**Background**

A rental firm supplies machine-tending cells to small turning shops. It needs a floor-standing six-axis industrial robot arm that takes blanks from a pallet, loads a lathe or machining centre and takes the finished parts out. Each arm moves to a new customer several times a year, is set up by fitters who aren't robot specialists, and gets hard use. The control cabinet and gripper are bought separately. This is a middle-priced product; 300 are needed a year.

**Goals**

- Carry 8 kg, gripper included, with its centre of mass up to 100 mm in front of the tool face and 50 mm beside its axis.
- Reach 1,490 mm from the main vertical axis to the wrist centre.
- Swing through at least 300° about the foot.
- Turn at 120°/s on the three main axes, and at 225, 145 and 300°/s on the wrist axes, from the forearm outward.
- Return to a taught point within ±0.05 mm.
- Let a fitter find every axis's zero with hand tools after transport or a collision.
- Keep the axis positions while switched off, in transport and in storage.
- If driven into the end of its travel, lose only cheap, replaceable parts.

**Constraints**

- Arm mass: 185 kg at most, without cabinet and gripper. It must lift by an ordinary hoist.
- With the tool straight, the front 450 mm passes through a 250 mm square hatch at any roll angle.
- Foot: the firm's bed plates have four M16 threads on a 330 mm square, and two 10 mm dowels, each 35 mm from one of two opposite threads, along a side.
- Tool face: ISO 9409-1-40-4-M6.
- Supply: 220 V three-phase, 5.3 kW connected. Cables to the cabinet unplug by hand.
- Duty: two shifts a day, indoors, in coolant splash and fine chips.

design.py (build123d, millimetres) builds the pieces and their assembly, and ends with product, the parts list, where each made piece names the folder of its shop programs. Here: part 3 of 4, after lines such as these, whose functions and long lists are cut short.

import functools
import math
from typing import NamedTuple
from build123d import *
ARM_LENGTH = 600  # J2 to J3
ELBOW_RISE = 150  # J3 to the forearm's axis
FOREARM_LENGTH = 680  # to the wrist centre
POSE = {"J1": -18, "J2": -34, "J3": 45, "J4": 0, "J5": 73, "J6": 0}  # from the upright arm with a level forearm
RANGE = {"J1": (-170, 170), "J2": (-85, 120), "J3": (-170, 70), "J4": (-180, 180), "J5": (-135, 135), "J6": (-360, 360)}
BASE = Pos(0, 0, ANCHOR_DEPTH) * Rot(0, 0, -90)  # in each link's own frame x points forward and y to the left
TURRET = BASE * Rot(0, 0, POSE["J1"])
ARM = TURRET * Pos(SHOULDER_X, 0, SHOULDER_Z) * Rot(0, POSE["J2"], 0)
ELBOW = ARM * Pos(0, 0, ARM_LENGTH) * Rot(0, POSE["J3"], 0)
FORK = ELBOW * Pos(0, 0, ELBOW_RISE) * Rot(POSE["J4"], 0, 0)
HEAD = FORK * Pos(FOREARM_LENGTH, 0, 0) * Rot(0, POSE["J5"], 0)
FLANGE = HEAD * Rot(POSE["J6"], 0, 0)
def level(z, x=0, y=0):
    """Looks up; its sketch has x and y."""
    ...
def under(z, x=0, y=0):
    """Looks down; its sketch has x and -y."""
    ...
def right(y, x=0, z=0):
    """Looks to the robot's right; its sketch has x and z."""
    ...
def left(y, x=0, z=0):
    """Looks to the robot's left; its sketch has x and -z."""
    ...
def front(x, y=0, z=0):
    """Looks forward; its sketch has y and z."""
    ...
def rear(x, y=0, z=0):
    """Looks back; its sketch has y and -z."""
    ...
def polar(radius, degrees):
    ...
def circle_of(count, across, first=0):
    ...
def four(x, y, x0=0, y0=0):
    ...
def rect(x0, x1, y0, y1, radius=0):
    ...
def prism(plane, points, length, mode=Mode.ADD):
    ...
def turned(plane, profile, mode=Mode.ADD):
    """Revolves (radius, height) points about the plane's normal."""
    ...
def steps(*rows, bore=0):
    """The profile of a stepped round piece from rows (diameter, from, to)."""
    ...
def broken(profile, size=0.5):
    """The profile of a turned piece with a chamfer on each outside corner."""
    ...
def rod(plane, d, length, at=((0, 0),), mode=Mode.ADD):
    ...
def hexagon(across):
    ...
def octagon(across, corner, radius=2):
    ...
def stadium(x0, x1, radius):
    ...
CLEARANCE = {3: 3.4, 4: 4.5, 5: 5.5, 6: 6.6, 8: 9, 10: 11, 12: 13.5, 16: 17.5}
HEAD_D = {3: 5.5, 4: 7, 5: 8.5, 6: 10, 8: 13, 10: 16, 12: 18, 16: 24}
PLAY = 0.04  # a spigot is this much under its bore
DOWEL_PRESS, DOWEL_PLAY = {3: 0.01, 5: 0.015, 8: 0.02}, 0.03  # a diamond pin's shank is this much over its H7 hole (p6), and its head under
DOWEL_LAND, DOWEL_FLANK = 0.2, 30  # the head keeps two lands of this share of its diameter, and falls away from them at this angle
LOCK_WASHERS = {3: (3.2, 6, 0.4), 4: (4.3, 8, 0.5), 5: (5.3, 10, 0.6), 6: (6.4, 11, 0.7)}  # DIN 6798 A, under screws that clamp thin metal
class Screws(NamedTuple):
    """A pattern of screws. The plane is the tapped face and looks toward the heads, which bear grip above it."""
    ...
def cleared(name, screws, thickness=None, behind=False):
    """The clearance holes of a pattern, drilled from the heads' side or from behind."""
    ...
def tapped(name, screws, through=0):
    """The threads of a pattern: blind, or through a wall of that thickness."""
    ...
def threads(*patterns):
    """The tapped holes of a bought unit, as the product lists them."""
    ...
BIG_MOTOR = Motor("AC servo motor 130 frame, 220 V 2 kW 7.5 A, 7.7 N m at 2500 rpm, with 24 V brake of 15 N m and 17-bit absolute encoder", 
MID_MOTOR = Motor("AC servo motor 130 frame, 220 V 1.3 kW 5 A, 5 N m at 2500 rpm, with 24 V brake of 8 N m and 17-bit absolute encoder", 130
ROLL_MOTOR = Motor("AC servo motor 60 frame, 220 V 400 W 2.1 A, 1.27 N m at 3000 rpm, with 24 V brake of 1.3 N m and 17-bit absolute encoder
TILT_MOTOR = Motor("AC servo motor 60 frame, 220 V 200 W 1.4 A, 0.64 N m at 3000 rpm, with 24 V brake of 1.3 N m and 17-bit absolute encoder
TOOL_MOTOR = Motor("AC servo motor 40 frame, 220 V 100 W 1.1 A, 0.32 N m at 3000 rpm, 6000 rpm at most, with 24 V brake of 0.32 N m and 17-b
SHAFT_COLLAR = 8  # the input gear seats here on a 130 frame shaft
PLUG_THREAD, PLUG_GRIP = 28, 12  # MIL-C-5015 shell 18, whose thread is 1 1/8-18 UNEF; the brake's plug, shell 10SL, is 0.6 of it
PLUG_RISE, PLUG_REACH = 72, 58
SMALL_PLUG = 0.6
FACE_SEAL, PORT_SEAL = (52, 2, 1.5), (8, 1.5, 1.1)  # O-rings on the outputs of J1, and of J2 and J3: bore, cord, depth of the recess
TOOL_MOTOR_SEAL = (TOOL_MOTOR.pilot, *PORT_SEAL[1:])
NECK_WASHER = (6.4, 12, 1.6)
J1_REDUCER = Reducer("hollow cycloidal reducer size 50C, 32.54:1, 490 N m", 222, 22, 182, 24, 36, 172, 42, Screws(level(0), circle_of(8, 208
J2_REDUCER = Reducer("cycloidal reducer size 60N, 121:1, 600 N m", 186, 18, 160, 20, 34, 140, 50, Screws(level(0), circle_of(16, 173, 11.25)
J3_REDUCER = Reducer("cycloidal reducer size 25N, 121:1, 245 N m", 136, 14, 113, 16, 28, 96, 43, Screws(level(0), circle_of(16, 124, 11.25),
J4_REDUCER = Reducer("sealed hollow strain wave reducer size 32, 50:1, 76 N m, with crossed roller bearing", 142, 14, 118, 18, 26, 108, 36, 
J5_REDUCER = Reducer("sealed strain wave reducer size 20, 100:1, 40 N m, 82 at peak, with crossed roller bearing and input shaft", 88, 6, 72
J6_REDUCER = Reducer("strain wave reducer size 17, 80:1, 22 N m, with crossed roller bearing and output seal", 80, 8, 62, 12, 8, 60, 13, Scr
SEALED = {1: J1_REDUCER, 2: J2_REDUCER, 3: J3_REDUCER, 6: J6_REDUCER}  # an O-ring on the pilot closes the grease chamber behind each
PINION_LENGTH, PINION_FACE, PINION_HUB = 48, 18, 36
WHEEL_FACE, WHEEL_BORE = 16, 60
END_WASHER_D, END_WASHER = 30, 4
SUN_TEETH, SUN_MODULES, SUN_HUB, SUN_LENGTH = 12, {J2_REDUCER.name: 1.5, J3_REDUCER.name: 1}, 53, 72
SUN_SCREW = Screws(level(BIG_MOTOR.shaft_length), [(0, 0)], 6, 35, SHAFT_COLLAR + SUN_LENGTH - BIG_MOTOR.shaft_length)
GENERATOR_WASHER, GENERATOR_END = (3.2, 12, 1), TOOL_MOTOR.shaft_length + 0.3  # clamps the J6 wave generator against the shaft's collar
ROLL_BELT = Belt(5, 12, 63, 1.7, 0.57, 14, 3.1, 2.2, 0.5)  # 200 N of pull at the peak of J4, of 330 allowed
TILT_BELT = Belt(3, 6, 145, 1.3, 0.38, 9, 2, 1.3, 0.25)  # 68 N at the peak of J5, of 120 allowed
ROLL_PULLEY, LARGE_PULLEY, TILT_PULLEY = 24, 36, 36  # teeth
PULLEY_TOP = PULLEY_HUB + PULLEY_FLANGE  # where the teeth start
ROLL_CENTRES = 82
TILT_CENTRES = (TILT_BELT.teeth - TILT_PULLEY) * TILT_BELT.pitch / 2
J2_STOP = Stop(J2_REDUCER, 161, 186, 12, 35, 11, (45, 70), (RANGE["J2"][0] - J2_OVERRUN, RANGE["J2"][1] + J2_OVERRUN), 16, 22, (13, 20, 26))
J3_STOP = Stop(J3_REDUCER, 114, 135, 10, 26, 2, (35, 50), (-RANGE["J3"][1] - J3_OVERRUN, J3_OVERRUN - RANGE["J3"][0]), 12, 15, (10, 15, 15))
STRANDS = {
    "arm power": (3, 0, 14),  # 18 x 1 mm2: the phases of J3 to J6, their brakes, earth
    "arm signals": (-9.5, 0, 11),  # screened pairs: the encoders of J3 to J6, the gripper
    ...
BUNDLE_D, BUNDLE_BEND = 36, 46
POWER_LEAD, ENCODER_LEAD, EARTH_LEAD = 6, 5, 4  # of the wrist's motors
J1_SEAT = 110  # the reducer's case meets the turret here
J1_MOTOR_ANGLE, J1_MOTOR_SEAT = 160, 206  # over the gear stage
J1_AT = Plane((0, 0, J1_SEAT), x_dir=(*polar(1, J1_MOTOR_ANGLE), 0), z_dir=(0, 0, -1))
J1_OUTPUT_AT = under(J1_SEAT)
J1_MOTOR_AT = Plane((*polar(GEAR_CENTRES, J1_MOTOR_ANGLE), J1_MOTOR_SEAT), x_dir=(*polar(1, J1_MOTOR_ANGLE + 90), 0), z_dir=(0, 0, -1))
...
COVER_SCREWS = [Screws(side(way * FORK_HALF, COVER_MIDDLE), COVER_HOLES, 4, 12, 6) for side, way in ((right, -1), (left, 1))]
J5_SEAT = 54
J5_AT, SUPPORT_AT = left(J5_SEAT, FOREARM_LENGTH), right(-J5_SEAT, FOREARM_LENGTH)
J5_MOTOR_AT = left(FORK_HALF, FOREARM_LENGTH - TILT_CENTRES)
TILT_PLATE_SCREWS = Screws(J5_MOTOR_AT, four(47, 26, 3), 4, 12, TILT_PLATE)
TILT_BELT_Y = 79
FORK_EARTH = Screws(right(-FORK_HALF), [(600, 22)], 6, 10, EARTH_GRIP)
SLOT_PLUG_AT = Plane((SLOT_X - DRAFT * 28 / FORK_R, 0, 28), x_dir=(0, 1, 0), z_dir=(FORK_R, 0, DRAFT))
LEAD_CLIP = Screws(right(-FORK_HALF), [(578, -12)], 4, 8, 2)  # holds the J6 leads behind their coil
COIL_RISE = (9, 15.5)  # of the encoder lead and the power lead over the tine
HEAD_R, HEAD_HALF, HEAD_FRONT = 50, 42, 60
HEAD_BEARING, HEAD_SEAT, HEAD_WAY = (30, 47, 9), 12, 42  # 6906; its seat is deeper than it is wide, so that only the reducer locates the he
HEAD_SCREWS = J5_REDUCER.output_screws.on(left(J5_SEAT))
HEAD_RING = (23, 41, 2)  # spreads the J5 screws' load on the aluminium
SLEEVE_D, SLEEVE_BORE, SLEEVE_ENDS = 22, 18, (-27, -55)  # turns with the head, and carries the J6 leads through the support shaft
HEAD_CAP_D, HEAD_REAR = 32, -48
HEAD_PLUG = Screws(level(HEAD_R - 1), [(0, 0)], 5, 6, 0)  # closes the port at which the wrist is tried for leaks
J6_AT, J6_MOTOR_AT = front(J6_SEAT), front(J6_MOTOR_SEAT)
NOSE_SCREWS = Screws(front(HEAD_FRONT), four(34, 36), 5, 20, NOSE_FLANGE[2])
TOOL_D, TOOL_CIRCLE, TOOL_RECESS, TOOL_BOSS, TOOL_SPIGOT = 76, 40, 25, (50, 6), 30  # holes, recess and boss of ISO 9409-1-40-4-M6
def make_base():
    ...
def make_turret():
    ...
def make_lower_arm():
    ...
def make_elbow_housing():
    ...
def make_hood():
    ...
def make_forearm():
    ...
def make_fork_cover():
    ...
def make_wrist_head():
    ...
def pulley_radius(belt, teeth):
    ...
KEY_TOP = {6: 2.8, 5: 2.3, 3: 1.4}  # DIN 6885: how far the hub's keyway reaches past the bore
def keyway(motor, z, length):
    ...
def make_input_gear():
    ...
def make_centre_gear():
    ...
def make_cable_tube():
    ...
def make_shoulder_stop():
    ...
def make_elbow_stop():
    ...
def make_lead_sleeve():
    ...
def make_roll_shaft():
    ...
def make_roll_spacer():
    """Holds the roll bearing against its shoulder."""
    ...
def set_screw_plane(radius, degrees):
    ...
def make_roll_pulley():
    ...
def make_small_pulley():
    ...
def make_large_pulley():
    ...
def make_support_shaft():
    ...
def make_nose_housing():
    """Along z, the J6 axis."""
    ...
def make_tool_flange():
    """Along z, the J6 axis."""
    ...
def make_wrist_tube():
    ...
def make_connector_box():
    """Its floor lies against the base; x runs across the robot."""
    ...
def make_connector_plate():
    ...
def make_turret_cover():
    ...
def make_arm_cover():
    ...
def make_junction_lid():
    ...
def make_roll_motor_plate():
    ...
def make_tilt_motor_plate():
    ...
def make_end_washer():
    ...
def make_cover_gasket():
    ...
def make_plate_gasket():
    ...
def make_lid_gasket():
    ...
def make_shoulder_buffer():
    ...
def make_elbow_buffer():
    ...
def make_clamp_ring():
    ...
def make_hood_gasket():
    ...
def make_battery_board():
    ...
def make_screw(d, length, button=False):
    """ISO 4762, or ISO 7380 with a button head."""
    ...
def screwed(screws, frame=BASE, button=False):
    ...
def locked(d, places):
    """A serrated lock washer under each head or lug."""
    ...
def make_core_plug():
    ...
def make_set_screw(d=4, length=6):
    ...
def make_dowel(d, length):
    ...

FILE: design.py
@functools.cache
def make_diamond_pin(d):
    """Its round shank lies below z = 0. Its head bears along y only, and is relieved along x."""
    shank, head, lead, land = (d + DOWEL_PRESS[d]) / 2, (d - DOWEL_PLAY) / 2, d / 8, DOWEL_LAND * d / 2
    slope = math.tan(math.radians(DOWEL_FLANK))
    tip = math.sqrt(head**2 - land**2) + land / slope
    with BuildPart() as pin:
        turned(level(0), [(0, -d - 1), (shank - lead, -d - 1), (shank, lead - d - 1), (shank, 0), (head, 0), (head, d - lead), (head - lead, d), (0, d)])
        for side in (1, -1):
            prism(level(0), [(0, -tip), (side * tip * slope, 0), (0, tip), (side * d, tip), (side * d, -tip)], d, Mode.SUBTRACT)
    return pin.part


def dowels(reducer, frame, in_link=False):
    """The spigot centres a link and the pin only clocks it, so its relief points at the axis. It is pressed into the output, whose frame this is, or into the link."""
    face = frame * reducer.output_screws.plane.location
    return [face * Pos(x, y) * Rot(0, 0, math.degrees(math.atan2(y, x))) * Rot(180 * in_link, 0, 0) * make_diamond_pin(reducer.dowel) for x, y in reducer.dowels]


@functools.cache
def make_ring(bore, outside, length):
    with BuildPart() as ring:
        turned(level(0), steps((outside, 0, length), bore=bore))
    return ring.part


def raceway(bore, outside, width, gap):
    r, rib = bore / 2 + 0.16 * (outside - bore) + gap, 0.12 * (outside - bore)
    return [(r, 0), (r, 0.3 * width - gap), (r + rib, 0.3 * width - gap), (r + rib, 0.7 * width + gap), (r, 0.7 * width + gap), (r, width)]


def make_inner_ring(bore, outside, width):
    with BuildPart() as ring:
        turned(level(0), [(bore / 2, 0), *raceway(bore, outside, width, 0), (bore / 2, width)])
    return ring.part


def make_outer_ring(bore, outside, width):
    with BuildPart() as ring:
        turned(level(0), [(outside / 2, 0), (outside / 2, width), *reversed(raceway(bore, outside, width, 0.04))])
    return ring.part


@functools.cache
def make_o_ring(bore, cord=2):
    with BuildPart() as ring:
        Torus((bore + cord) / 2, cord / 2)
    return ring.part


def make_shaft_seal():
    bore, outside, width = TUBE_SEAL
    with BuildPart() as seal:
        turned(level(0), [(bore / 2 - 0.2, 1), (bore / 2 + 2.5, 1), (bore / 2 + 2.5, width - 2), (outside / 2 - 2, width - 2), (outside / 2 - 2, 0), (outside / 2 + 0.1, 0), (outside / 2 + 0.1, width), (bore / 2 + 0.8, width)])
    return seal.part


def make_sealing_cap(d, length):
    with BuildPart() as cap:
        turned(level(0), [(0, -2), (d / 2 - 2.5, -2), (d / 2 - 2.5, -length), (d / 2 - 0.5, -length), (d / 2 + 0.7, 1.5 - length), (d / 2 + 0.7, 2, 1), (0, 2)])
    return cap.part

def make_snap_cap(d, wall):
    """Its barb catches behind the wall."""
    r = d / 2 - 0.05
    with BuildPart() as cap:
        turned(level(0), [(0, 0), (r - 1.2, 0), (r - 1.2, -wall - 3), (r - 0.5, -wall - 3), (r + 0.4, -wall - 0.6), (r, -wall - 0.05), (r, 0), (r + 2, 0), (r + 2, 2, 1), (0, 2)])
    return cap.part


@functools.cache
def make_earth_lug():
    """A ring terminal; the wire leaves along x."""
    with BuildPart() as lug:
        prism(level(0), stadium(0, 7, 6), LUG)
        rod(front(10, 0, 2.5), 4.6, 9)
        rod(level(0), LOCK_WASHERS[EARTH_SCREW.d][0], LUG, mode=Mode.SUBTRACT)
    return lug.part


def make_cable_clamp(d, leads):
    """A slit rubber plug that grips its leads once it is pushed into its bore."""
    with BuildPart() as clamp:
        turned(level(0), broken(steps((d, 0, 14)), 2))
        for x, y, lead in leads:
            rod(level(0), lead, 14, [(x, y)], Mode.SUBTRACT)
    return clamp.part


@functools.cache
def make_pillar():
    with BuildPart() as pillar:
        prism(level(0), hexagon(10), PILLAR)
        rod(under(0), HOOD_PILLARS.d, HOOD_PILLARS.length)
        tapped("screw", HOOD_SCREWS._replace(plane=level(PILLAR), at=[(0, 0)]))
    return pillar.part


def make_grommet():
    """It slides into the hood's notch, with a lip on each side of the wall."""
    (end, near, far), floor = HOOD_NOTCH, HOOD[0][1]
    with BuildPart() as grommet:
        prism(level(floor - 1.5), rect(end, HOOD_RIM, near - 0.2, far + 0.2), HOOD_WALL + 4)
        for z in (floor - 1.5, floor + HOOD_WALL + 1):
            prism(level(z), rect(end - 2, HOOD_RIM, near - 2.5, far + 2.5), 1.5)
        for y, d in J3_LEADS:
            rod(HOOD_GROMMET_AT.offset(-30), d, 60, [(y, 0)], Mode.SUBTRACT)
    return grommet.part


def make_box_grommet(holes):
    """Its groove sits in the box's floor."""
    with BuildPart() as grommet:
        turned(level(0), steps((GROMMET_HOLE + 4, -6, 0), (GROMMET_HOLE + 0.6, 0, BOX_SHEET), (GROMMET_HOLE + 6, BOX_SHEET, BOX_SHEET + 3)))
        for x, y, d in holes:
            rod(level(-6), d, 12, [(x, y)], Mode.SUBTRACT)
    return grommet.part


@functools.cache
def make_tube_bush():
    with BuildPart() as bush:
        turned(level(0), broken(steps((TUBE_BORE + 0.1, -TUBE_BUSH, 0), (TUBE_SEAT - 1, 0, 2), bore=BUNDLE_D), 0.6))
    return bush.part


def make_harness_clamp(holes):
    """Its two halves, drawn as one, close on the leads."""
    with BuildPart() as clamp:
        prism(level(0), rect(-32, 32, -CLAMP_LONG / 2, CLAMP_LONG / 2, 3), CLAMP_SCREWS.grip)
        rod(level(0), CLEARANCE[CLAMP_SCREWS.d], CLAMP_SCREWS.grip, CLAMP_SCREWS.at, Mode.SUBTRACT)
        for x, z, d in holes:
            rod(right(CLAMP_LONG / 2), d, CLAMP_LONG, [(x, z)], Mode.SUBTRACT)
    return clamp.part


@functools.cache
def make_conduit_clip():
    """A saddle over a conduit that lies along y; its rib, which drops into a corrugation, isn't drawn."""
    r, t, foot = CONDUIT_D / 2, CLIP_SHEET, CLIP_SCREWS.at[1][0]
    half = [(foot + 4, 0), (foot + 4, t), (r + t, t), (r + t, 2 * r + t, r + t - 0.01)]
    with BuildPart() as clip:
        prism(right(CLIP_WIDE / 2), half + [(-p[0], *p[1:]) for p in reversed(half)], CLIP_WIDE)
        prism(right(CLIP_WIDE / 2), [(r, -1), (r, 2 * r, r - 0.01), (-r, 2 * r, r - 0.01), (-r, -1)], CLIP_WIDE, Mode.SUBTRACT)
        rod(level(0), CLEARANCE[CLIP_SCREWS.d], t, [(-foot, 0), (foot, 0)], Mode.SUBTRACT)
    return clip.part


def make_lead_clip():
    """It holds two leads that run along x, 10 beside its screw."""
    with BuildPart() as clip:
        prism(front(-5), [(5, 0), (5, LEAD_CLIP.grip), (-5, LEAD_CLIP.grip), (-5, 22, 4), (-15, 22, 4), (-15, 0)], 10)
        rod(level(0), CLEARANCE[LEAD_CLIP.d], LEAD_CLIP.grip, mode=Mode.SUBTRACT)
        for z, d in zip(COIL_RISE, (ENCODER_LEAD, POWER_LEAD)):
            rod(front(-5, -10, z), d, 10, mode=Mode.SUBTRACT)
    return clip.part


def socket_planes(motor):
    """Where the power, brake and encoder plugs of a 130 frame motor seat."""
    stator, brake, encoder = motor.lengths
    return [Plane((0, -out, -back), x_dir=(1, 0, 0), z_dir=(0, -1, 0)) for out, back in ((95, stator - 6), (71, stator + brake - 12), (65, stator + brake + encoder - 22))]


def lead_seat(motor, k):
    """How far along a small motor its power (0) or encoder (2) plug stands."""
    return 7 - motor.lengths[0] if k == 0 else 11 - sum(motor.lengths)


def socket(motor, k, foot, size=1):
    if motor.frame > 100:
        plane = socket_planes(motor)[k]
        prism(plane.offset(plane.origin.Y + foot), rect(-19 * size, 19 * size, -19 * size, 19 * size, 4), -plane.origin.Y - foot)
        rod(plane, round(PLUG_THREAD * size), PLUG_GRIP * size)
    elif k != 1:  # a small motor's brake is wired through its power plug
        prism(right(-foot, 0, lead_seat(motor, k)), rect(-7, 7, -6, 6, 1.5), motor.frame / 2 + 6 - foot)


def motor_body(motor, z, length):
    prism(level(z), octagon(motor.frame, 0.23 * motor.frame, motor.frame / 30), length)
    rod(level(z), HEAD_D[motor.screw] + 1.5, length, circle_of(4, motor.bolt_circle, 45), Mode.SUBTRACT)


@functools.cache
def make_stator(motor):
    half, length = motor.frame / 2, motor.lengths[0]
    with BuildPart() as stator:
        motor_body(motor, -length, length - motor.flange)
        prism(level(-motor.flange), rect(-half, half, -half, half, motor.frame / 10), motor.flange)
        rod(level(0), motor.pilot - PLAY, motor.pilot_high)
        rod(level(-motor.flange), CLEARANCE[motor.screw], motor.flange, circle_of(4, motor.bolt_circle, 45), Mode.SUBTRACT)
        turned(level(0), steps((1.3 * motor.shaft + 0.2, -length, 0.12 * length - length), (0.5 * motor.frame + 1, 0.12 * length - length, -0.15 * length), (1.3 * motor.shaft + 0.2, -0.15 * length, 10)), Mode.SUBTRACT)
        socket(motor, 0, half)
    return stator.part


@functools.cache
def make_rotor(motor):
    stator, brake, encoder = motor.lengths
    collar, end = shaft_collar(motor), motor.shaft_length
    with BuildPart() as rotor:
        shaft, tail = 1.3 * motor.shaft, -stator - brake - encoder / 2
        turned(level(0), steps((0.5 * motor.shaft, tail, -stator - brake), (shaft, -stator - brake, 0.13 * stator - stator), (0.5 * motor.frame, 0.13 * stator - stator, -0.16 * stator), (shaft, -0.16 * stator, collar), (motor.shaft - 0.02, collar, end)))
        prism(front(0), rect(0.01 - motor.key / 2, motor.key / 2 - 0.01, collar + 3, end - 2, motor.key / 2 - 0.02), motor.shaft / 2 + KEY_TOP[motor.key] - 0.3)
        if motor.frame != 60:
            tapped("shaft end", shaft_screw(motor))
    return rotor.part


def shaft_collar(motor):
    return SHAFT_COLLAR if motor.frame > 100 else motor.pilot_high + 1


def shaft_screw(motor):
    """It holds the J1 gear, or the J6 wave generator, against the collar."""
    d, length, top = (6, 16, SHAFT_COLLAR + PINION_LENGTH + END_WASHER) if motor.frame > 100 else (3, 8, GENERATOR_END + GENERATOR_WASHER[2] + LOCK_WASHERS[3][2])
    return Screws(level(motor.shaft_length), [(0, 0)], d, length, top - motor.shaft_length)


@functools.cache
def make_brake(motor):
    stator, brake, _ = motor.lengths
    with BuildPart() as body:
        motor_body(motor, -stator - brake, brake)
        turned(level(0), steps((1.3 * motor.shaft + 0.2, -stator - brake, -stator)), Mode.SUBTRACT)
        socket(motor, 1, motor.frame / 2, SMALL_PLUG)
    return body.part


@functools.cache
def make_encoder(motor):
    back, across = -sum(motor.lengths), round(0.73 * motor.frame)
    with BuildPart() as cap:
        prism(level(back), octagon(across, 0.22 * across, across / 8), motor.lengths[2])
        fillet(cap.faces().sort_by(Axis.Z)[0].edges(), across / 16)
        rod(level(back + 0.4 * motor.lengths[2]), 0.5 * motor.shaft + 0.4, motor.lengths[2], mode=Mode.SUBTRACT)
        socket(motor, 2, across / 2)
    return cap.part


@functools.cache
def make_plug(size=1):
    """An elbow plug: it screws on along z, and its cable leaves along x."""
    rise, reach, r = PLUG_RISE * size, PLUG_REACH * size, 13.5 * size
    with BuildPart() as plug:
        turned(level(0), broken(steps((36 * size, 0, 22 * size), (30 * size, 22 * size, 40 * size), (2 * r, 40 * size, rise - r - 2)), size))
        revolve(Face(Wire.make_circle(r, level(rise - r - 2))), Axis((r + 2, 0, rise - r - 2), (0, 1, 0)), 90)
        turned(front(0, 0, rise), steps((2 * r, r + 2, 28 * size), (32 * size, 28 * size, 44 * size), (22 * size, 44 * size, reach)))
        prism(front(48 * size, 0, rise), rect(-17 * size, 17 * size, -5 * size, 5 * size, size), 8 * size)  # cable clamp
        rod(level(0), round(PLUG_THREAD * size), PLUG_GRIP * size + 1, mode=Mode.SUBTRACT)
    return plug.part


def seal_groove(reducer):
    return reducer.pilot_d - 3, -reducer.pilot / 2  # its diameter and its place


def make_case(reducer):
    with BuildPart() as case:
        nose = [(reducer.pilot_d - 8 * (reducer.output < 0), reducer.flange, reducer.nose)] * (reducer.nose > reducer.flange)
        turned(level(0), broken(steps((reducer.pilot_d - PLAY, -reducer.pilot, 0), (reducer.flange_d, 0, reducer.flange), *nose)))
        if reducer.output < 0:
            turned(level(0), steps((reducer.output_d + 0.2, -reducer.pilot, 5), (14.2, 5, reducer.nose)), Mode.SUBTRACT)
        else:
            turned(level(0), steps((reducer.output_d - 9.8, -reducer.pilot, 0), (reducer.output_d + 0.2, 0, reducer.nose)), Mode.SUBTRACT)
        cleared("screws", reducer.case_screws)
        if reducer is J1_REDUCER:  # the end plate that carries the input sleeve
            turned(level(0), steps((reducer.output_d - 2, -reducer.pilot - 3, -reducer.pilot - 0.2), bore=84.2))
            turned(level(0), steps((reducer.output_d - 2, -reducer.pilot - 0.2, -reducer.pilot), bore=reducer.output_d - 9.8))
        if reducer in SEALED.values():
            d, z = seal_groove(reducer)
            turned(level(z), steps((reducer.pilot_d + 2, -1.3, 1.3), bore=d), Mode.SUBTRACT)
    return case.part


def make_output(reducer, *hollow, port=(), more=()):
    """The carrier of a cycloidal reducer, or the flexspline and bearing ring of a strain wave one; hollow: rows of its bore; port: where grease leaves it; more: further patterns of screws."""
    with BuildPart() as output:
        rows = [(reducer.output_d - PLAY, reducer.output, 4.8)] if reducer.output < 0 else [(reducer.output_d - 10, -reducer.pilot, 0.2), (reducer.output_d - PLAY, 0.2, reducer.output)]
        turned(level(0), broken(steps(*rows), 0.4))
        for d, start, end in hollow:
            rod(level(start), d, end - start, mode=Mode.SUBTRACT)
        for x, y in port:
            rod(under(reducer.output, x, y), 5, reducer.output + reducer.pilot, mode=Mode.SUBTRACT)
        for screws in (reducer.output_screws, *more):
            tapped("screws", screws)
        rod(reducer.output_screws.plane.offset(-reducer.dowel - 1), reducer.dowel, reducer.dowel + 1, reducer.dowels, Mode.SUBTRACT)
    return output.part


def make_j1_input():
    with BuildPart() as sleeve:
        turned(level(0), steps((90, J1_SEAT + 10 - WHEEL_Z, J1_SEAT + 24 - WHEEL_Z), (84, J1_SEAT + 24 - WHEEL_Z, 0), (WHEEL_BORE - PLAY, 0, 9), bore=TUBE_D + 2))
        tapped("screws", WHEEL_SCREWS)
    return sleeve.part


def sun_tip(reducer):
    return SUN_MODULES[reducer.name] * (SUN_TEETH + 3)


def make_sun_gear(reducer):
    """The J2 or J3 reducer's own input gear: its hub is keyed on the motor's shaft, and its teeth, which aren't drawn, reach in among the planets."""
    shaft = BIG_MOTOR.shaft_length - SHAFT_COLLAR + 1
    with BuildPart() as gear:
        turned(level(0), broken(steps((PINION_HUB, 0, SUN_HUB), (sun_tip(reducer), SUN_HUB, SUN_LENGTH), bore=CLEARANCE[SUN_SCREW.d])))
        rod(level(0), BIG_MOTOR.shaft, shaft, mode=Mode.SUBTRACT)
        keyway(BIG_MOTOR, 0, shaft)
    return gear.part


def make_j4_input():
    with BuildPart() as generator:
        across, thick = ROLL_FLANGE
        turned(level(0), steps((across, ROLL_INPUT_X, ROLL_INPUT_X + thick), (62, ROLL_INPUT_X + thick, J4_SEAT + 10), bore=ROLL_SHAFT_BORE))
        rod(level(ROLL_INPUT_X), 38, 4, mode=Mode.SUBTRACT)
        tapped("screws", ROLL_SHAFT_SCREWS._replace(plane=under(ROLL_INPUT_X)))
    return generator.part


def make_j5_input():
    with BuildPart() as generator:
        turned(level(0), steps((48, -6, 4), (TILT_MOTOR.shaft - 0.02, 4, 38)))
        prism(front(0), rect(-2.49, 2.49, 19, 37, 2.48), TILT_MOTOR.shaft / 2 + 2)
    return generator.part


def make_j6_input():
    with BuildPart() as generator:
        turned(level(0), steps((18, shaft_collar(TOOL_MOTOR), 10), (40, 10, GENERATOR_END), bore=TOOL_MOTOR.shaft))
        keyway(TOOL_MOTOR, 0, GENERATOR_END)
    return generator.part


def make_belt(kind, near_teeth, far_teeth, centres):
    """Round a pulley at the origin and one further along x; its teeth aren't drawn."""

    def loop(over):
        a, b = pulley_radius(kind, near_teeth) + over, pulley_radius(kind, far_teeth) + over
        angle = math.degrees(math.acos((a - b) / centres))
        p, q = polar(a, angle), (centres + polar(b, angle)[0], polar(b, angle)[1])
        flip = lambda point: (point[0], -point[1])
        return Face(Wire([Edge.make_three_point_arc(p, (-a, 0), flip(p)), Edge.make_line(flip(p), flip(q)), Edge.make_three_point_arc(flip(q), (centres + b, 0), q), Edge.make_line(q, p)]))

    with BuildPart() as belt:
        extrude(loop(kind.back), kind.width / 2, both=True)
        extrude(loop(0.02), kind.width, both=True, mode=Mode.SUBTRACT)
    return belt.part


@functools.cache
def make_socket():
    """Bulkhead housing of a heavy-duty connector, size 16B, with its insert and two latches."""
    with BuildPart() as socket:
        prism(level(0), rect(-21.5, 21.5, -57, 57, 4), 4)
        prism(level(-12), rect(-16.5, 16.5, -42, 42, 2), 12)
        prism(level(4), rect(-21.5, 21.5, -47, 47, 4), 24)
        for way in (1, -1):
            prism(front(-11), [(way * 47, 12), (way * 62, 14, 3), (way * 62, 42, 3), (way * 47, 38)], 22)
        for way in (1, -1):  # the latches' arms hook over the hood's pegs
            for y, z in LATCH_PEGS:
                prism(front(22.7 * way - 1), rect(y - 6, y + 6, 10, z + 6, 5), 2)
                rod(front(22 * way - 2, y, 16), 7, 4)
            rod(front(22.7 * way - 1), 5.05, 2, LATCH_PEGS, Mode.SUBTRACT)
        rod(level(0), CLEARANCE[4], 4, four(SOCKET_HOLES[0] / 2, SOCKET_HOLES[1] / 2), Mode.SUBTRACT)
    return socket.part


@functools.cache
def make_cable_hood():
    with BuildPart() as hood:
        prism(front(-21.5), [(-47, 28), (47, 28), (47, 52, 8), (26, 100, 8), (-40, 100, 8), (-47, 52, 8)], 43)
        fillet([edge for face in hood.faces().filter_by(Axis.X) for edge in face.edges() if edge.center().Z > 29], 4)
        prism(level(100, 0, CABLE_ENTRY), hexagon(32), 8)
        rod(front(-25), 5, 50, LATCH_PEGS)
        turned(level(108, 0, CABLE_ENTRY), [(0, 0), (15, 0), (15, 18, 7), (0, 18)])
    return hood.part


@functools.cache
def make_gland():
    """A flanged fitting; its ring, which locks in the corrugations, isn't drawn."""
    with BuildPart() as gland:
        prism(level(0), rect(-26, 26, -26, 26, 6), GLAND_SCREWS.grip)
        turned(level(0), [(0, 0), (23.5, 0), (23.5, GLAND_HIGH, 1.5), (0, GLAND_HIGH)])
        turned(level(0), steps((GLAND_BORE, 0, 2), (CONDUIT_D + 0.4, 2, GLAND_HIGH)), Mode.SUBTRACT)
        cleared("screws", GLAND_SCREWS)
    return gland.part


@functools.cache
def make_lock_nut(thread, across):
    with BuildPart() as nut:
        prism(level(0), hexagon(across), 6)
        rod(level(0), thread, 6, mode=Mode.SUBTRACT)
    return nut.part


def make_tool_socket():
    with BuildPart() as socket:
        prism(level(0), rect(-18, 18, -18, 18, 3), 3)
        turned(level(0), steps((22, -16, 0), (24, 0, 14)))
        rod(level(0), CLEARANCE[3], 3, four(13.5, 13.5), Mode.SUBTRACT)
    return socket.part


def make_socket_cap():
    with BuildPart() as cap:
        turned(level(0), [(0, 14), (11.7, 14), (11.7, 8), (13.5, 8), (13.5, 20, 2), (0, 20)])
    return cap.part


@functools.cache
def make_air_fitting():
    with BuildPart() as fitting:
        turned(level(0), steps((AIR_THREAD, -14, 0), (13, 0, 17), bore=6))
        prism(level(0), hexagon(15), 7)
        rod(level(0), 6, 7, mode=Mode.SUBTRACT)
    return fitting.part


def make_distribution_box():
    """The two trunks are potted into it, and it has a keyed socket for each lead."""
    length, wide, high = BLOCK
    with BuildPart() as block:
        prism(level(0), rect(-length / 2, length / 2, -wide / 2, wide / 2, 7), high)
        rod(level(high), 12, LEAD_THREAD, BLOCK_SOCKETS)
        rod(level(0), CLEARANCE[BLOCK_SCREWS.d], high, BLOCK_SCREWS.at, Mode.SUBTRACT)
    return block.part


@functools.cache
def make_lead_plug():
    with BuildPart() as plug:
        turned(level(0), broken(steps((15, 0, 14), (13, 14, LEAD_PLUG))))
        rod(level(0), 12, LEAD_THREAD + 1, mode=Mode.SUBTRACT)
    return plug.part


@functools.cache
def make_clinch_nut():
    with BuildPart() as nut:
        turned(level(0), steps((CLINCH_HOLE, -0.9, 0), (7.9, 0, 2), bore=4))
    return nut.part


# ================================================================ Where the drives sit
J1_MOTOR, J2_MOTOR, J3_MOTOR = TURRET * J1_MOTOR_AT.location, TURRET * J2_MOTOR_AT.location, ELBOW * J3_MOTOR_AT.location
J4_MOTOR, J5_MOTOR, J6_MOTOR = ELBOW * J4_MOTOR_AT.location * Rot(0, 0, -90), FORK * J5_MOTOR_AT.location * Rot(0, 0, -90), HEAD * J6_MOTOR_AT.location * Rot(0, 0, -90)
J1_CASE, J2_CASE, J3_CASE = TURRET * J1_AT.location, TURRET * J2_AT.location, ELBOW * J3_AT.location
J4_CASE, J5_CASE, J6_CASE = ELBOW * J4_AT.location, FORK * J5_AT.location, HEAD * J6_AT.location
BIG_MOTORS = ((J1_MOTOR, MID_MOTOR, (0, 0, 0)), (J2_MOTOR, BIG_MOTOR, (185, 180, 140)), (J3_MOTOR, MID_MOTOR, (0, 0, 35)))  # and how each plug is turned
PLUGS = [[place * seat.location * Rot(0, 0, turn) for seat, turn in zip(socket_planes(motor), turns)] for place, motor, turns in BIG_MOTORS]
PINIONS = [place * Pos(0, 0, SHAFT_COLLAR) for place, _, _ in BIG_MOTORS]
WHEEL = TURRET * Pos(0, 0, WHEEL_Z) * Rot(0, 0, J1_MOTOR_ANGLE)
ROLL_MIDDLE, TILT_MIDDLE = PULLEY_TOP + ROLL_BELT.face / 2, PULLEY_TOP + TILT_BELT.face / 2
KEYED_PULLEYS = [
    J4_MOTOR * under(ROLL_BELT_X + ROLL_MIDDLE - J4_MOTOR_AT.origin.X).location,
    J5_MOTOR * Pos(0, 0, TILT_BELT_Y - TILT_MIDDLE - FORK_HALF),
    J5_CASE * under(TILT_BELT_Y + TILT_MIDDLE - J5_SEAT).location,
]
ROLL_AXIS = ELBOW * front(0, 0, ELBOW_RISE).location
SHAFT_PULLEY = ROLL_AXIS * Pos(0, 0, ROLL_BELT_X - ROLL_MIDDLE)
OUTPUTS = [BASE * J1_OUTPUT_AT.location, ARM * right(J2_SEAT).location, ARM * right(J3_SEAT, 0, ARM_LENGTH).location, FORK * front(J4_SEAT).location, HEAD * left(J5_SEAT).location, FLANGE * J6_AT.location]
BUFFERS = [[ARM * right(face - stop.deep + stop.buffer[1], 0, z).location * Rot(0, 0, start) for start, _ in stop.buffers()] for stop, face, z in ((J2_STOP, ARM_SHOULDER_FACE, 0), (J3_STOP, ARM_ELBOW_FACE, ARM_LENGTH))]
FORK_SIDES = [FORK * right(-FORK_HALF, COVER_MIDDLE).location, FORK * left(FORK_HALF, COVER_MIDDLE).location]
AIR_FITTINGS = [BASE * PLATE_AT.location * Pos(*AIR_INLET, BOX_PLATE), ELBOW * LID_AT.location * Pos(LID_AIR)]
HOODS = [BASE * PLATE_AT.location * Pos(x, y, BOX_PLATE) for x, y in SOCKETS]
GLANDS = [TURRET * TURRET_GLAND_AT.location, ELBOW * LID_AT.location * Pos(LID_GLAND)]
GROMMET, CLAMP = BASE * BOX_AT.location * Pos(BOX_GROMMET), TURRET * CLAMP_SCREWS.plane.location
LEAD_PLUGS = [ELBOW * BLOCK_AT.location * Pos(x, y, BLOCK[2]) for x, y in BLOCK_SOCKETS]
EARTHS = [screws.places(frame)[0] for screws, frame in ((EARTH_SCREW, BASE), (TURRET_EARTH, TURRET), (ELBOW_EARTH, ELBOW), (FORK_EARTH, FORK), (ARM_EARTH, ARM))]
LUGS = [place * Pos(0, 0, -LUG) * Rot(0, 0, turn) for place, turn in zip(EARTHS, (180, 0, 180, 180, 270))]
PORTS = [plug.places(ARM)[0] * Pos(0, 0, PORT_SEAL[2] / 2 - screws.grip) for plug, screws in ((SHOULDER_NIPPLE, SHOULDER_SCREWS), (ELBOW_NIPPLE, ELBOW_SCREWS))]
PORTS += [BASE * Pos(*J1_PORT, J1_SEAT - J1_REDUCER.output - PORT_SEAL[2] / 2)]
FRAMES = {"base": BASE, "turret": TURRET, "lower arm": ARM, "elbow": ELBOW, "forearm": FORK, "head": HEAD}


def point(frame, *xyz):
    return [round(v, 3) for v in (frame * Pos(*xyz)).position]


def way(frame, *xyz):
    return [round(v, 5) for v in (Rot(frame.orientation) * Pos(*xyz)).position]


def bent(radius, *route):
    """A route names a body, then gives corners on it; each is bent to the radius, or as widely as it can be. The result: body, place and direction where each bend starts and ends."""
    stops = []
    for item in route:
        if isinstance(item, str):
            body = item
        else:
            stops.append((body, item.position if isinstance(item, Location) else (FRAMES[body] * Pos(item)).position))
    runs = [b - a for (_, a), (_, b) in zip(stops, stops[1:])]
    legs = [0, *(radius * math.tan(math.radians(a.get_angle(b)) / 2) for a, b in zip(runs, runs[1:])), 0]
    room = [min(1, 0.99 * run.length / (a + b + 1e-9)) for run, a, b in zip(runs, legs, legs[1:])]
    through = [(*stops[0], runs[0])]
    for k, (body, corner) in enumerate(stops[1:-1], 1):
        leg = legs[k] * min(room[k - 1], room[k])
        through += [(body, corner - runs[k - 1].normalized() * leg, runs[k - 1]), (body, corner + runs[k].normalized() * leg, runs[k])][leg < 0.5 :]
    return [(body, at, run.normalized()) for body, at, run in through + [(*stops[-1], runs[-1])]]


def listed(d, through, finish="black rubber"):
    apart = [stop for stop, last in zip(through, [None, *through]) if last is None or (stop[1] - last[1]).length > 1.5]
    return {"d": d, "finish": finish, "through": [[body, [round(v, 2) for v in at], [round(v, 4) for v in along]] for body, at, along in apart]}


def cable(d, *route, bend=4, finish="black rubber"):
    return listed(d, bent(bend * d, *route), finish)


def strand(name, frame, *route):
    """One lead of the bundle, along a route that starts in the J1 tube."""
    path = bent(BUNDLE_BEND, *route)
    off, out = Vector(way(frame, *STRANDS[name][:2], 0)), []
    for (body, at, along), (_, _, before) in zip(path, path[:1] + path):
        if before.get_angle(along) > 0.01:
            off = off.rotate(Axis((0, 0, 0), before.cross(along)), before.get_angle(along))
        out.append((body, at + off, along))
    return out


# From the box's grommet to the turret's clamp the leads lie loose for 870: J1 twists them by 195 degrees a metre at most.
# Their loop under the deck pays out through the slit grommet, so that the connector plate comes 100 back for a change of cells.
SERVICE_LOOP = [(x, y, 16) for x, y in ((-2, 0), (94, 0), (94, -94), (-10, -94), (-70, -22), (-126, -22))]
LOW_RUN = ("base", (-2, 0, 80), *SERVICE_LOOP, (-162, BOX_GROMMET[0], BOX_Z - BOX_GROMMET[1]), GROMMET * Pos(0, 0, BOX_SHEET + 3))
HIGH_RUN = ("turret", (0, 0, TUBE_HIGH - 20), (0, 0, 261), (4, 97, 246), (CLAMP_X, 100, J1_MOTOR_SEAT + CLAMP_RISE), CLAMP * Pos(0, -CLAMP_LONG / 2, CLAMP_RISE))
TO_CONDUIT = ((CLAMP_X, -14, J1_MOTOR_SEAT + CLAMP_RISE), (-9, -86, 268), GLANDS[0] * Pos(0, 0, -66), GLANDS[0] * Pos(0, 0, 2))


def gripped(place, frame, route):
    """Where the bundle's leads lie in the grommet or the clamp at the end of a route, and their diameters."""
    return [(*[round(v, 1) for v in (place.inverse() * Pos(strand(name, frame, *route)[-1][1])).position], d) for name, (_, _, d) in STRANDS.items()]


def harness(name, lead_in, start, lead_out=0, *route, finish="black rubber"):
    """A lead from the connector box through J1. It bends lead_in before the grommet and lead_out after the clamp; without a route it goes on into the conduit."""
    d, low = STRANDS[name][2], strand(name, BASE, *LOW_RUN)
    high = strand(name, TURRET, *(HIGH_RUN if route else HIGH_RUN[:-1] + TO_CONDUIT))
    tail = lambda path, run, *rest: path[:-1] + bent(3.5 * d, path[-1][0], Pos(path[-1][1]), Pos(path[-1][1] + path[-1][2] * run), *rest)
    back = [(body, at, -along) for body, at, along in reversed(tail(low, lead_in, *start))]
    return listed(d, back + (tail(high, lead_out, *route) if route else high), finish)


def outlet(axis, k, out):
    """The end of a 130 frame motor's plug, and a corner further out."""
    size = SMALL_PLUG if k == 1 else 1
    return [PLUGS[axis - 1][k] * Pos(PLUG_REACH * size + run, 0, PLUG_RISE * size) for run in (0, out)]


def copies(name, count, first=1):
    return [f"{name}-{k}" for k in range(first, first + (count if isinstance(count, int) else len(count.at)))]


def put(names, frame=None, side=None, travel=40):
    names = [names] if isinstance(names, str) else names
    return {"put": names, **({"from": way(frame, *side), "travel": travel} if frame else {})}


def cap_screw(screws, standard="ISO4762"):
    return {"bought": f"{standard} M{screws.d}x{screws.length}", "finish": "blackened steel" if standard == "ISO4762" else "zinc steel"}


def made(name, material, finish):
    return {name: {"folder": name.lower().replace(" ", "_"), "material": material, "finish": finish}}


def motor_pieces(axis, motor):
    parts = zip(("stator", "rotor", "brake", "encoder"), motor.grams, ("black paint", "steel", "black paint", "black paint"))
    pieces = {f"{axis} {part}": {"bought": f"{axis} {motor.name}", "grams": grams, "finish": finish, "material": "steel"} for part, grams, finish in parts}
    if motor.frame != 60:
        pieces[f"{axis} rotor"]["threads"] = threads(shaft_screw(motor))
    if motor.frame > 100:
        for part, seat, size in zip(("stator", "brake", "encoder"), socket_planes(motor), (1, SMALL_PLUG, 1)):
            pieces[f"{axis} {part}"]["threads"] = [fine_thread(True, round(PLUG_THREAD * size), 1.27, seat, 0, PLUG_GRIP * size)]
    return pieces


def fine_thread(male, d, pitch, plane, start, end):
    return {"male": male, "d": d, "pitch": pitch, "from": list(plane.offset(start).origin), "to": list(plane.offset(end).origin)}


def reducer_pieces(axis, reducer, *input_screws, more=()):
    parts = zip(("case", "output", "input"), reducer.grams, ([], threads(reducer.output_screws, *more), threads(*input_screws)))
    return {f"{axis} reducer {part}": {"bought": reducer.name, "grams": grams, "finish": "blackened steel", "material": "steel", "threads": holes} for part, grams, holes in parts}


def unit(name, grams, finish, material, *holes):
    return {"bought": name, "grams": grams, "finish": finish, "material": material, **({"threads": list(holes)} if holes else {})}


def motor_copies(axis):
    return [f"{axis} {part}-1" for part in ("stator", "brake", "encoder")]


def reducer_copies(axis):
    return [f"{axis} reducer {part}-1" for part in ("case", "output", "input")]


def pinion_copies(k):
    return ["Input gear-1", "End washer-1", "Gear screw-1"] if k == 1 else [f"J{k} reducer input-1", f"Input screw-{k - 1}"]


def plug_copies(k):
    return [f"Power plug-{k}", f"Brake plug-{k}", f"Encoder plug-{k}"]


def mount_motor(k):
    """A 130 frame motor gets its gear, seal and plugs on the bench, then goes on its seat."""
    axis, (place, _, _) = f"J{k}", BIG_MOTORS[k - 1]
    bench = [put([*motor_copies(axis), f"{axis} rotor-1"]), *(put(name, place, UP, 70) for name in (*pinion_copies(k), f"Motor seal-{k}")), put(plug_copies(k), place, RIGHT, 110)]
    past_shoulder = {"put": ["@J1 motor"], "path": [way(TURRET, 0, 0, 80), way(TURRET, -50, 0, 50), way(TURRET, 0, 0, 380)]}
    return [{"group": f"{axis} motor", "steps": bench}, past_shoulder if k == 1 else put(f"@{axis} motor", place, DOWN, 140), put(copies("Motor screw", 4, 4 * k - 3), place, DOWN, 450)]


UP, DOWN, LEFT, RIGHT, AHEAD, BEHIND = (0, 0, 1), (0, 0, -1), (0, 1, 0), (0, -1, 0), (1, 0, 0), (-1, 0, 0)
GREY, BLACK, EARTH = "#77787b paint", "black paint", "green and yellow plastic"

if __name__ == "__main__":
    small_pulley, fork_cover, gasket, shoulder_buffer, elbow_buffer = make_small_pulley(), make_fork_cover(), make_cover_gasket(), make_shoulder_buffer(), make_elbow_buffer()
    standoff = make_ring(3, STANDOFF_D, STANDOFF)
    big_screws, small_screws = BIG_MOTOR.screws(level(0), 25), ROLL_MOTOR.screws(level(0), 12)
    tool_screws, neck_screws = TOOL_MOTOR.screws(level(0), 10), J4_REDUCER.output_screws.on(front(J4_SEAT))
    assembly = Compound(children=[
        BASE * make_base(),  # Base-1
        *[place * Pos(0, 0, -FLOOR_WASHER[2]) * make_ring(*FLOOR_WASHER) for place in FLOOR_BOLTS.places()],  # Floor washer
        *screwed(FLOOR_BOLTS),  # Floor bolt
        BASE * make_cable_tube(),  # Cable tube-1
        *[BASE * plane.location * make_tube_bush() for plane in (under(TUBE_LOW), level(TUBE_HIGH))],  # Tube bush
        BASE * Pos(0, 0, TUBE_SHOULDER + FACE_SEAL[2] / 2) * make_o_ring(*FACE_SEAL[:2]),  # Face seal-1
        BASE * Pos(STOP_X, 0, STOP_SEAT - STOP_DEEP) * make_dowel(*STOP_PIN),  # Stop pin-1
        BASE * Pos(STOP_X, 0, STOP_SEAT) * make_ring(STOP_PIN[0] - 0.4, *STOP_SLEEVE),  # Stop sleeve-1

        J1_DRAIN.places()[0] * make_set_screw(J1_DRAIN.d, J1_DRAIN.length),  # Drain screw-1
        BASE * BOX_AT.location * make_connector_box(),  # Connector box-1
        *screwed(BOX_SCREWS),  # Box screw
        GROMMET * make_box_grommet([(x, y, d) for x, y, _, d in gripped(GROMMET, BASE, LOW_RUN)]),  # Box grommet-1
        *[place * make_screw(EARTH_SCREW.d, EARTH_SCREW.length) for place in EARTHS],  # Earth screw
        *locked(EARTH_SCREW.d, LUGS) + locked(BOX_SCREWS.d, BOX_SCREWS.places()),  # Lock washer
        *[place * make_earth_lug() for place in LUGS],  # Earth lug
        *[place * under(-PLATE_SCREWS.grip - BOX_SHEET).location * make_clinch_nut() for place in PLATE_SCREWS.places()],  # Clinch nut
        BASE * PLATE_SCREWS.plane.location * make_plate_gasket(),  # Plate gasket-1
        BASE * PLATE_AT.location * make_connector_plate(),  # Connector plate-1
        *screwed(PLATE_SCREWS, button=True),  # Plate screw
        *[place * make_socket() for place in HOODS],  # Supply socket
        *screwed(SOCKET_SCREWS),  # Socket screw
        *[place * make_cable_hood() for place in HOODS],  # Supply plug
        *[place * make_air_fitting() for place in AIR_FITTINGS],  # Air fitting
        *[place * Pos(0, 0, -wall - 6) * make_lock_nut(AIR_THREAD, 17) for place, wall in zip(AIR_FITTINGS, (BOX_PLATE, PLATE))],  # Air nut
        *[place * Pos(0, 0, -BOARD_THICK - STANDOFF) * standoff for place in BOARD_SCREWS.places()],  # Standoff
        BASE * BOARD_AT.location * make_battery_board(),  # Battery board-1
        *screwed(BOARD_SCREWS),  # Board screw
        TURRET * make_turret(),  # Turret-1
        J1_CASE * make_case(J1_REDUCER),  # J1 reducer case-1
        OUTPUTS[0] * make_output(J1_REDUCER, (90.2, -24, -9.8), (TUBE_D + 2, -10, 42), port=[(J1_PORT[0], -J1_PORT[1])]),  # J1 reducer output-1
        *dowels(J1_REDUCER, OUTPUTS[0], in_link=True) + dowels(J2_REDUCER, OUTPUTS[1]) + dowels(J3_REDUCER, OUTPUTS[2]) + dowels(J4_REDUCER, OUTPUTS[3]),  # Link dowel
        *dowels(J5_REDUCER, OUTPUTS[4], in_link=True),  # Wrist dowel
        *dowels(J6_REDUCER, OUTPUTS[5]),  # Flange dowel
        WHEEL * make_j1_input(),  # J1 reducer input-1
        J1_CASE * Pos(0, 0, seal_groove(J1_REDUCER)[1]) * make_o_ring(seal_groove(J1_REDUCER)[0]),  # J1 seal-1
        *screwed(J1_REDUCER.case_screws, J1_CASE),  # J1 case screw
        *screwed(J1_REDUCER.output_screws.on(J1_OUTPUT_AT)),  # J1 output screw
        WHEEL * make_centre_gear(),  # Centre gear-1
        *screwed(WHEEL_SCREWS, WHEEL),  # Centre gear screw
        BASE * Pos(0, 0, TUBE_BEARING_Z) * make_inner_ring(*TUBE_BEARING),  # Tube bearing inner-1
        TURRET * Pos(0, 0, TUBE_BEARING_Z) * make_outer_ring(*TUBE_BEARING),  # Tube bearing outer-1
        TURRET * Pos(0, 0, J1_MOTOR_SEAT - TUBE_SEAL[2]) * make_shaft_seal(),  # Tube seal-1
        J1_MOTOR * make_stator(MID_MOTOR),  # J1 stator-1
        J1_MOTOR * make_rotor(MID_MOTOR),  # J1 rotor-1
        J1_MOTOR * make_brake(MID_MOTOR),  # J1 brake-1
        J1_MOTOR * make_encoder(MID_MOTOR),  # J1 encoder-1
        J2_MOTOR * make_stator(BIG_MOTOR),  # J2 stator-1
        J2_MOTOR * make_rotor(BIG_MOTOR),  # J2 rotor-1
        J2_MOTOR * make_brake(BIG_MOTOR),  # J2 brake-1
        J2_MOTOR * make_encoder(BIG_MOTOR),  # J2 encoder-1
        J3_MOTOR * make_stator(MID_MOTOR),  # J3 stator-1
        J3_MOTOR * make_rotor(MID_MOTOR),  # J3 rotor-1
        J3_MOTOR * make_brake(MID_MOTOR),  # J3 brake-1
        J3_MOTOR * make_encoder(MID_MOTOR),  # J3 encoder-1
        *[screw for place, _, _ in BIG_MOTORS for screw in screwed(big_screws, place)],  # Motor screw
        *[place * Pos(0, 0, 1) * make_o_ring(motor.pilot) for place, motor, _ in BIG_MOTORS],  # Motor seal
        PINIONS[0] * make_input_gear(),  # Input gear-1
        PINIONS[0] * Pos(0, 0, PINION_LENGTH) * make_end_washer(),  # End washer-1
        *screwed(shaft_screw(MID_MOTOR), J1_MOTOR),  # Gear screw
        *screwed(SUN_SCREW, J2_MOTOR) + screwed(SUN_SCREW, J3_MOTOR),  # Input screw
        *[places[0] * make_plug() for places in PLUGS],  # Power plug
        *[places[1] * make_plug(SMALL_PLUG) for places in PLUGS],  # Brake plug
        *[places[2] * make_plug() for places in PLUGS],  # Encoder plug
        *screwed(J1_GREASE, TURRET, True) + screwed(J2_GREASE, TURRET, True) + screwed(J3_GREASE, ELBOW, True),  # Grease plug
        CLAMP * make_harness_clamp([(x, z, d) for x, _, z, d in gripped(CLAMP, TURRET, HIGH_RUN)]),  # Harness clamp-1
        *screwed(CLAMP_SCREWS, TURRET),  # Clamp screw
        *[place * make_gland() for place in GLANDS],  # Conduit gland
        *[screw for place in GLANDS for screw in screwed(GLAND_SCREWS, place, True)],  # Gland screw
        TURRET * CABLE_BOX_SCREWS.plane.location * make_turret_cover(),  # Turret cover-1
        *locked(CABLE_BOX_SCREWS.d, CABLE_BOX_SCREWS.places(TURRET)),  # Turret lock washer
        *screwed(CABLE_BOX_SCREWS, TURRET, True),  # Turret cover screw
        J2_CASE * make_case(J2_REDUCER),  # J2 reducer case-1
        OUTPUTS[1] * make_output(J2_REDUCER, (sun_tip(J2_REDUCER) + 0.6, -20, 4), port=SHOULDER_NIPPLE.at),  # J2 reducer output-1
        PINIONS[1] * make_sun_gear(J2_REDUCER),  # J2 reducer input-1
        J2_CASE * Pos(0, 0, seal_groove(J2_REDUCER)[1]) * make_o_ring(seal_groove(J2_REDUCER)[0]),  # J2 seal-1
        J2_CASE * Pos(0, 0, J2_REDUCER.flange) * make_shoulder_stop(),  # Shoulder stop-1
        *screwed(J2_STOP.screws()[0], J2_CASE),  # J2 case screw
        *screwed(J2_STOP.screws()[1], J2_CASE),  # J2 lug screw
        *[place * shoulder_buffer for place in BUFFERS[0]],  # Shoulder buffer
        *screwed(SHOULDER_SCREWS, ARM),  # J2 output screw
        ARM * make_lower_arm(),  # Lower arm-1
        *screwed(SHOULDER_NIPPLE, ARM, True) + screwed(ELBOW_NIPPLE, ARM, True),  # Drain plug
        *[place * make_o_ring(*PORT_SEAL[:2]) for place in PORTS],  # Port seal
        *[ARM * right(ARM_WEB, 0, z).location * make_conduit_clip() for z in CLIP_Z],  # Conduit clip
        *screwed(CLIP_SCREWS, ARM) + screwed(LEAD_CLIP, FORK),  # Clip screw
        ARM * ARM_COVER_SCREWS.plane.location * make_arm_cover(),  # Arm cover-1
        *locked(ARM_COVER_SCREWS.d, ARM_COVER_SCREWS.places(ARM)),  # Arm lock washer
        *screwed(ARM_COVER_SCREWS, ARM, True),  # Arm cover screw
        ELBOW * make_elbow_housing(),  # Elbow housing-1
        J3_CASE * make_case(J3_REDUCER),  # J3 reducer case-1
        OUTPUTS[2] * make_output(J3_REDUCER, (PINION_HUB + 2, -16, -3), (sun_tip(J3_REDUCER) + 0.6, -3, 22), port=ELBOW_NIPPLE.at),  # J3 reducer output-1
        PINIONS[2] * make_sun_gear(J3_REDUCER),  # J3 reducer input-1
        J3_CASE * Pos(0, 0, seal_groove(J3_REDUCER)[1]) * make_o_ring(seal_groove(J3_REDUCER)[0]),  # J3 seal-1
        J3_CASE * Pos(0, 0, J3_REDUCER.flange) * make_elbow_stop(),  # Elbow stop-1
        *screwed(J3_STOP.screws()[0], J3_CASE),  # J3 case screw
        *screwed(J3_STOP.screws()[1], J3_CASE),  # J3 lug screw
        *[place * elbow_buffer for place in BUFFERS[1]],  # Elbow buffer
        *screwed(ELBOW_SCREWS, ARM),  # J3 output screw
        ELBOW * LID_SCREWS.plane.location * make_lid_gasket(),  # Lid gasket-1
        ELBOW * LID_SCREWS.plane.offset(GASKET_FITTED).location * make_junction_lid(),  # Junction lid-1
        *screwed(LID_SCREWS, ELBOW, True),  # Lid screw
        ELBOW * LID_AT.location * Pos(LID_SOCKET) * make_tool_socket(),  # Tool socket-1
        *screwed(USER_SCREWS, ELBOW),  # Tool socket screw
        ELBOW * LID_AT.location * Pos(LID_SOCKET) * make_socket_cap(),  # Socket cap-1
        *[place * make_core_plug() for place in CORE_PLUG.places(ELBOW)],  # Core plug
        *screwed(BULGE_PLUG, ELBOW),  # Bulge screw
        ELBOW * BLOCK_AT.location * make_distribution_box(),  # Distribution box-1
        *screwed(BLOCK_SCREWS, ELBOW),  # Connector screw
        *[place * make_lead_plug() for place in LEAD_PLUGS],  # Lead plug
        ELBOW * make_hood(),  # Hood-1
        ELBOW * front(BARREL_REAR - HOOD_GASKET).location * make_hood_gasket(),  # Hood gasket-1
        *[place * make_pillar() for place in HOOD_PILLARS.places(ELBOW)],  # Hood pillar
        *screwed(HOOD_SCREWS, ELBOW),  # Hood screw
        ELBOW * make_grommet(),  # Grommet-1
        J4_CASE * make_case(J4_REDUCER),  # J4 reducer case-1
        OUTPUTS[3] * make_output(J4_REDUCER, (63, -18, 11), (WRIST_TUBE[0] + 0.06, 11, J4_REDUCER.output), more=[WRIST_TUBE_SCREWS]),  # J4 reducer output-1
        ROLL_AXIS * make_j4_input(),  # J4 reducer input-1
        *screwed(J4_REDUCER.case_screws, J4_CASE),  # J4 case screw
        *[place * Pos(0, 0, -NECK_WASHER[2]) * make_ring(*NECK_WASHER) for place in neck_screws.places(FORK)],  # Neck washer
        *screwed(neck_screws, FORK),  # J4 output screw
        ROLL_AXIS * make_roll_shaft(),  # Roll shaft-1
        *screwed(ROLL_SHAFT_SCREWS, ELBOW * Pos(0, 0, ELBOW_RISE)),  # Roll shaft screw
        ROLL_AXIS * Pos(0, 0, ROLL_BEARING_X) * make_inner_ring(*ROLL_BEARING),  # Roll bearing inner-1
        ROLL_AXIS * Pos(0, 0, ROLL_BEARING_X) * make_outer_ring(*ROLL_BEARING),  # Roll bearing outer-1
        ROLL_AXIS * make_roll_spacer(),  # Roll spacer-1
        SHAFT_PULLEY * make_large_pulley(),  # Large pulley-1
        KEYED_PULLEYS[0] * make_roll_pulley(),  # Roll pulley-1
        *[place * small_pulley for place in KEYED_PULLEYS[1:]],  # Small pulley
        *[place * set_screw_plane(ROLL_MOTOR.shaft / 2 + 5.99, 90).location * make_set_screw() for place in KEYED_PULLEYS],  # Set screw
        *[SHAFT_PULLEY * set_screw_plane(ROLL_FLAT + 6, degrees).location * make_set_screw() for degrees in ROLL_FLATS],  # Set screw
        ROLL_AXIS * Pos(0, 0, ROLL_BELT_X) * make_belt(ROLL_BELT, LARGE_PULLEY, ROLL_PULLEY, ROLL_CENTRES),  # J4 belt-1
        J4_MOTOR * make_stator(ROLL_MOTOR),  # J4 stator-1
        J4_MOTOR * make_rotor(ROLL_MOTOR),  # J4 rotor-1
        J4_MOTOR * make_brake(ROLL_MOTOR),  # J4 brake-1
        J4_MOTOR * make_encoder(ROLL_MOTOR),  # J4 encoder-1
        ELBOW * J4_MOTOR_AT.location * make_roll_motor_plate(),  # Roll motor plate-1
        *screwed(ROLL_PLATE_SCREWS, ELBOW),  # Roll plate screw
        FORK * make_forearm(),  # Forearm-1
        FORK * front(0).location * make_wrist_tube(),  # Wrist tube-1
        *screwed(WRIST_TUBE_SCREWS, OUTPUTS[3]),  # Wrist tube screw
        FORK * front(NECK_CLAMP_X).location * make_cable_clamp(NECK_BORE + 3, WRIST_LEADS),  # Cable clamp-1
        FORK * SLOT_PLUG_AT.location * make_snap_cap(20, FORK_WALL),  # Fork cap-1
        J5_MOTOR * make_stator(TILT_MOTOR),  # J5 stator-1
        J5_MOTOR * make_rotor(TILT_MOTOR),  # J5 rotor-1
        J5_MOTOR * make_brake(TILT_MOTOR),  # J5 brake-1
        J5_MOTOR * make_encoder(TILT_MOTOR),  # J5 encoder-1
        *screwed(small_screws, J4_MOTOR) + screwed(small_screws, J5_MOTOR),  # Wrist motor screw
        FORK * J5_MOTOR_AT.location * make_tilt_motor_plate(),  # Tilt motor plate-1
        *screwed(TILT_PLATE_SCREWS, FORK),  # Tilt plate screw
        FORK * J5_MOTOR_AT.offset(TILT_BELT_Y - FORK_HALF).location * make_belt(TILT_BELT, TILT_PULLEY, TILT_PULLEY, TILT_CENTRES),  # J5 belt-1
        J5_CASE * make_case(J5_REDUCER),  # J5 reducer case-1
        OUTPUTS[4] * make_output(J5_REDUCER, (49, -6.5, 5)),  # J5 reducer output-1
        J5_CASE * make_j5_input(),  # J5 reducer input-1
        FORK * SUPPORT_AT.location * make_support_shaft(),  # Support shaft-1
        *screwed(J5_REDUCER.case_screws, J5_CASE) + screwed(J5_REDUCER.case_screws.on(SUPPORT_AT), FORK),  # Pivot screw
        HEAD * HEAD_SCREWS.plane.offset(HEAD_SCREWS.grip - HEAD_RING[2]).location * make_clamp_ring(),  # Clamp ring-1
        *screwed(HEAD_SCREWS, HEAD),  # J5 output screw
        HEAD * right(SLEEVE_ENDS[0]).location * make_lead_sleeve(),  # Lead sleeve-1
        LEAD_CLIP.places(FORK)[0] * Pos(0, 0, -LEAD_CLIP.grip) * make_lead_clip(),  # Lead clip-1
        FORK * left(-HEAD_HALF, FOREARM_LENGTH).location * make_inner_ring(*HEAD_BEARING),  # Head bearing inner-1
        HEAD * left(-HEAD_HALF).location * make_outer_ring(*HEAD_BEARING),  # Head bearing outer-1
        *[place * gasket for place in FORK_SIDES],  # Cover gasket
        *[place * Pos(x, y) * make_ring(*GASKET_WASHER) for place in FORK_SIDES for x, y in COVER_HOLES],  # Gasket washer
        *[place * Pos(0, 0, -screws.grip) * make_ring(*GASKET_WASHER) for screws, frame in ((PLATE_SCREWS, BASE), (LID_SCREWS, ELBOW)) for place in screws.places(frame)],  # Gasket washer
        *[place * Pos(0, 0, GASKET_FITTED) * fork_cover for place in FORK_SIDES],  # Fork cover
        *screwed(COVER_SCREWS[0], FORK) + screwed(COVER_SCREWS[1], FORK),  # Fork cover screw
        HEAD * make_wrist_head(),  # Wrist head-1
        HEAD * rear(HEAD_REAR + 2).location * make_sealing_cap(HEAD_CAP_D, 6),  # Head cap-1
        *screwed(HEAD_PLUG, HEAD, True),  # Head plug
        HEAD * front(0).location * make_nose_housing(),  # Nose housing-1
        *screwed(NOSE_SCREWS, HEAD),  # Nose screw
        J6_MOTOR * make_stator(TOOL_MOTOR),  # J6 stator-1
        J6_MOTOR * make_rotor(TOOL_MOTOR),  # J6 rotor-1
        J6_MOTOR * make_brake(TOOL_MOTOR),  # J6 brake-1
        J6_MOTOR * make_encoder(TOOL_MOTOR),  # J6 encoder-1
        *screwed(tool_screws, J6_MOTOR),  # J6 motor screw
        J6_CASE * make_case(J6_REDUCER),  # J6 reducer case-1
        OUTPUTS[5] * make_output(J6_REDUCER, (41, -12, 4.3), (14, 4.3, 7), (TOOL_SPIGOT, 9.5, 13)),  # J6 reducer output-1
        J6_MOTOR * make_j6_input(),  # J6 reducer input-1
        J6_MOTOR * Pos(0, 0, GENERATOR_END) * make_ring(*GENERATOR_WASHER),  # Generator washer-1
        *locked(shaft_screw(TOOL_MOTOR).d, shaft_screw(TOOL_MOTOR).places(J6_MOTOR)),  # Generator lock washer
        *screwed(shaft_screw(TOOL_MOTOR), J6_MOTOR, True),  # Generator screw
        J6_MOTOR * Pos(0, 0, TOOL_MOTOR_SEAL[2] / 2) * make_o_ring(*TOOL_MOTOR_SEAL[:2]),  # Nose seal-1
        J6_CASE * Pos(0, 0, seal_groove(J6_REDUCER)[1]) * make_o_ring(seal_groove(J6_REDUCER)[0]),  # J6 seal-1
        *screwed(J6_REDUCER.case_screws, J6_CASE),  # J6 case screw
        FLANGE * front(0).location * make_tool_flange(),  # Tool flange-1
        *screwed(J6_REDUCER.output_screws.on(J6_AT), FLANGE),  # J6 output screw
    ])

    # ============================================================ The product
    def hinge(name, on, moves, frame, axis):
        span = {"range": [end - POSE[name] for end in RANGE[name]]} if name in RANGE else {}
        return {"name": name, "type": "hinge", "on": on, "moves": moves, "at": point(frame, 0, 0, 0), "axis": way(frame, *axis), **span}

    def geared(axis, follows, ratio):
        return {"follows": follows, "drive": axis, "ratio": ratio, "between": [f"{axis} reducer input-1", f"{axis} reducer output-1"], "unit": True}

    def drive(axis, rated, peak, speed):
        return {"joint": axis, "by": [f"{axis} stator-1", f"{axis} rotor-1"], "rated": rated, "peak": peak, "speed": speed, "brake": True}

    def move(seconds, **angles):
        return {"move": {axis: angle - POSE[axis] for axis, angle in angles.items()}, "seconds": seconds}

    def pin(k, y, z):
        """On the back of a supply socket."""
        return [HOODS[k] * Pos(y, z, -12)]

    def lug_end(k, *out):
        """Toward an earth lug, by corners in its own frame."""
        return [LUGS[k] * Pos(*at) for at in (*out, (19, 0, 2.5))]

    def plugged(k, out):
        """Into the back of a plug on the distribution box."""
        return [LEAD_PLUGS[k] * Pos(0, 0, LEAD_PLUG + run) for run in (out, 0)]
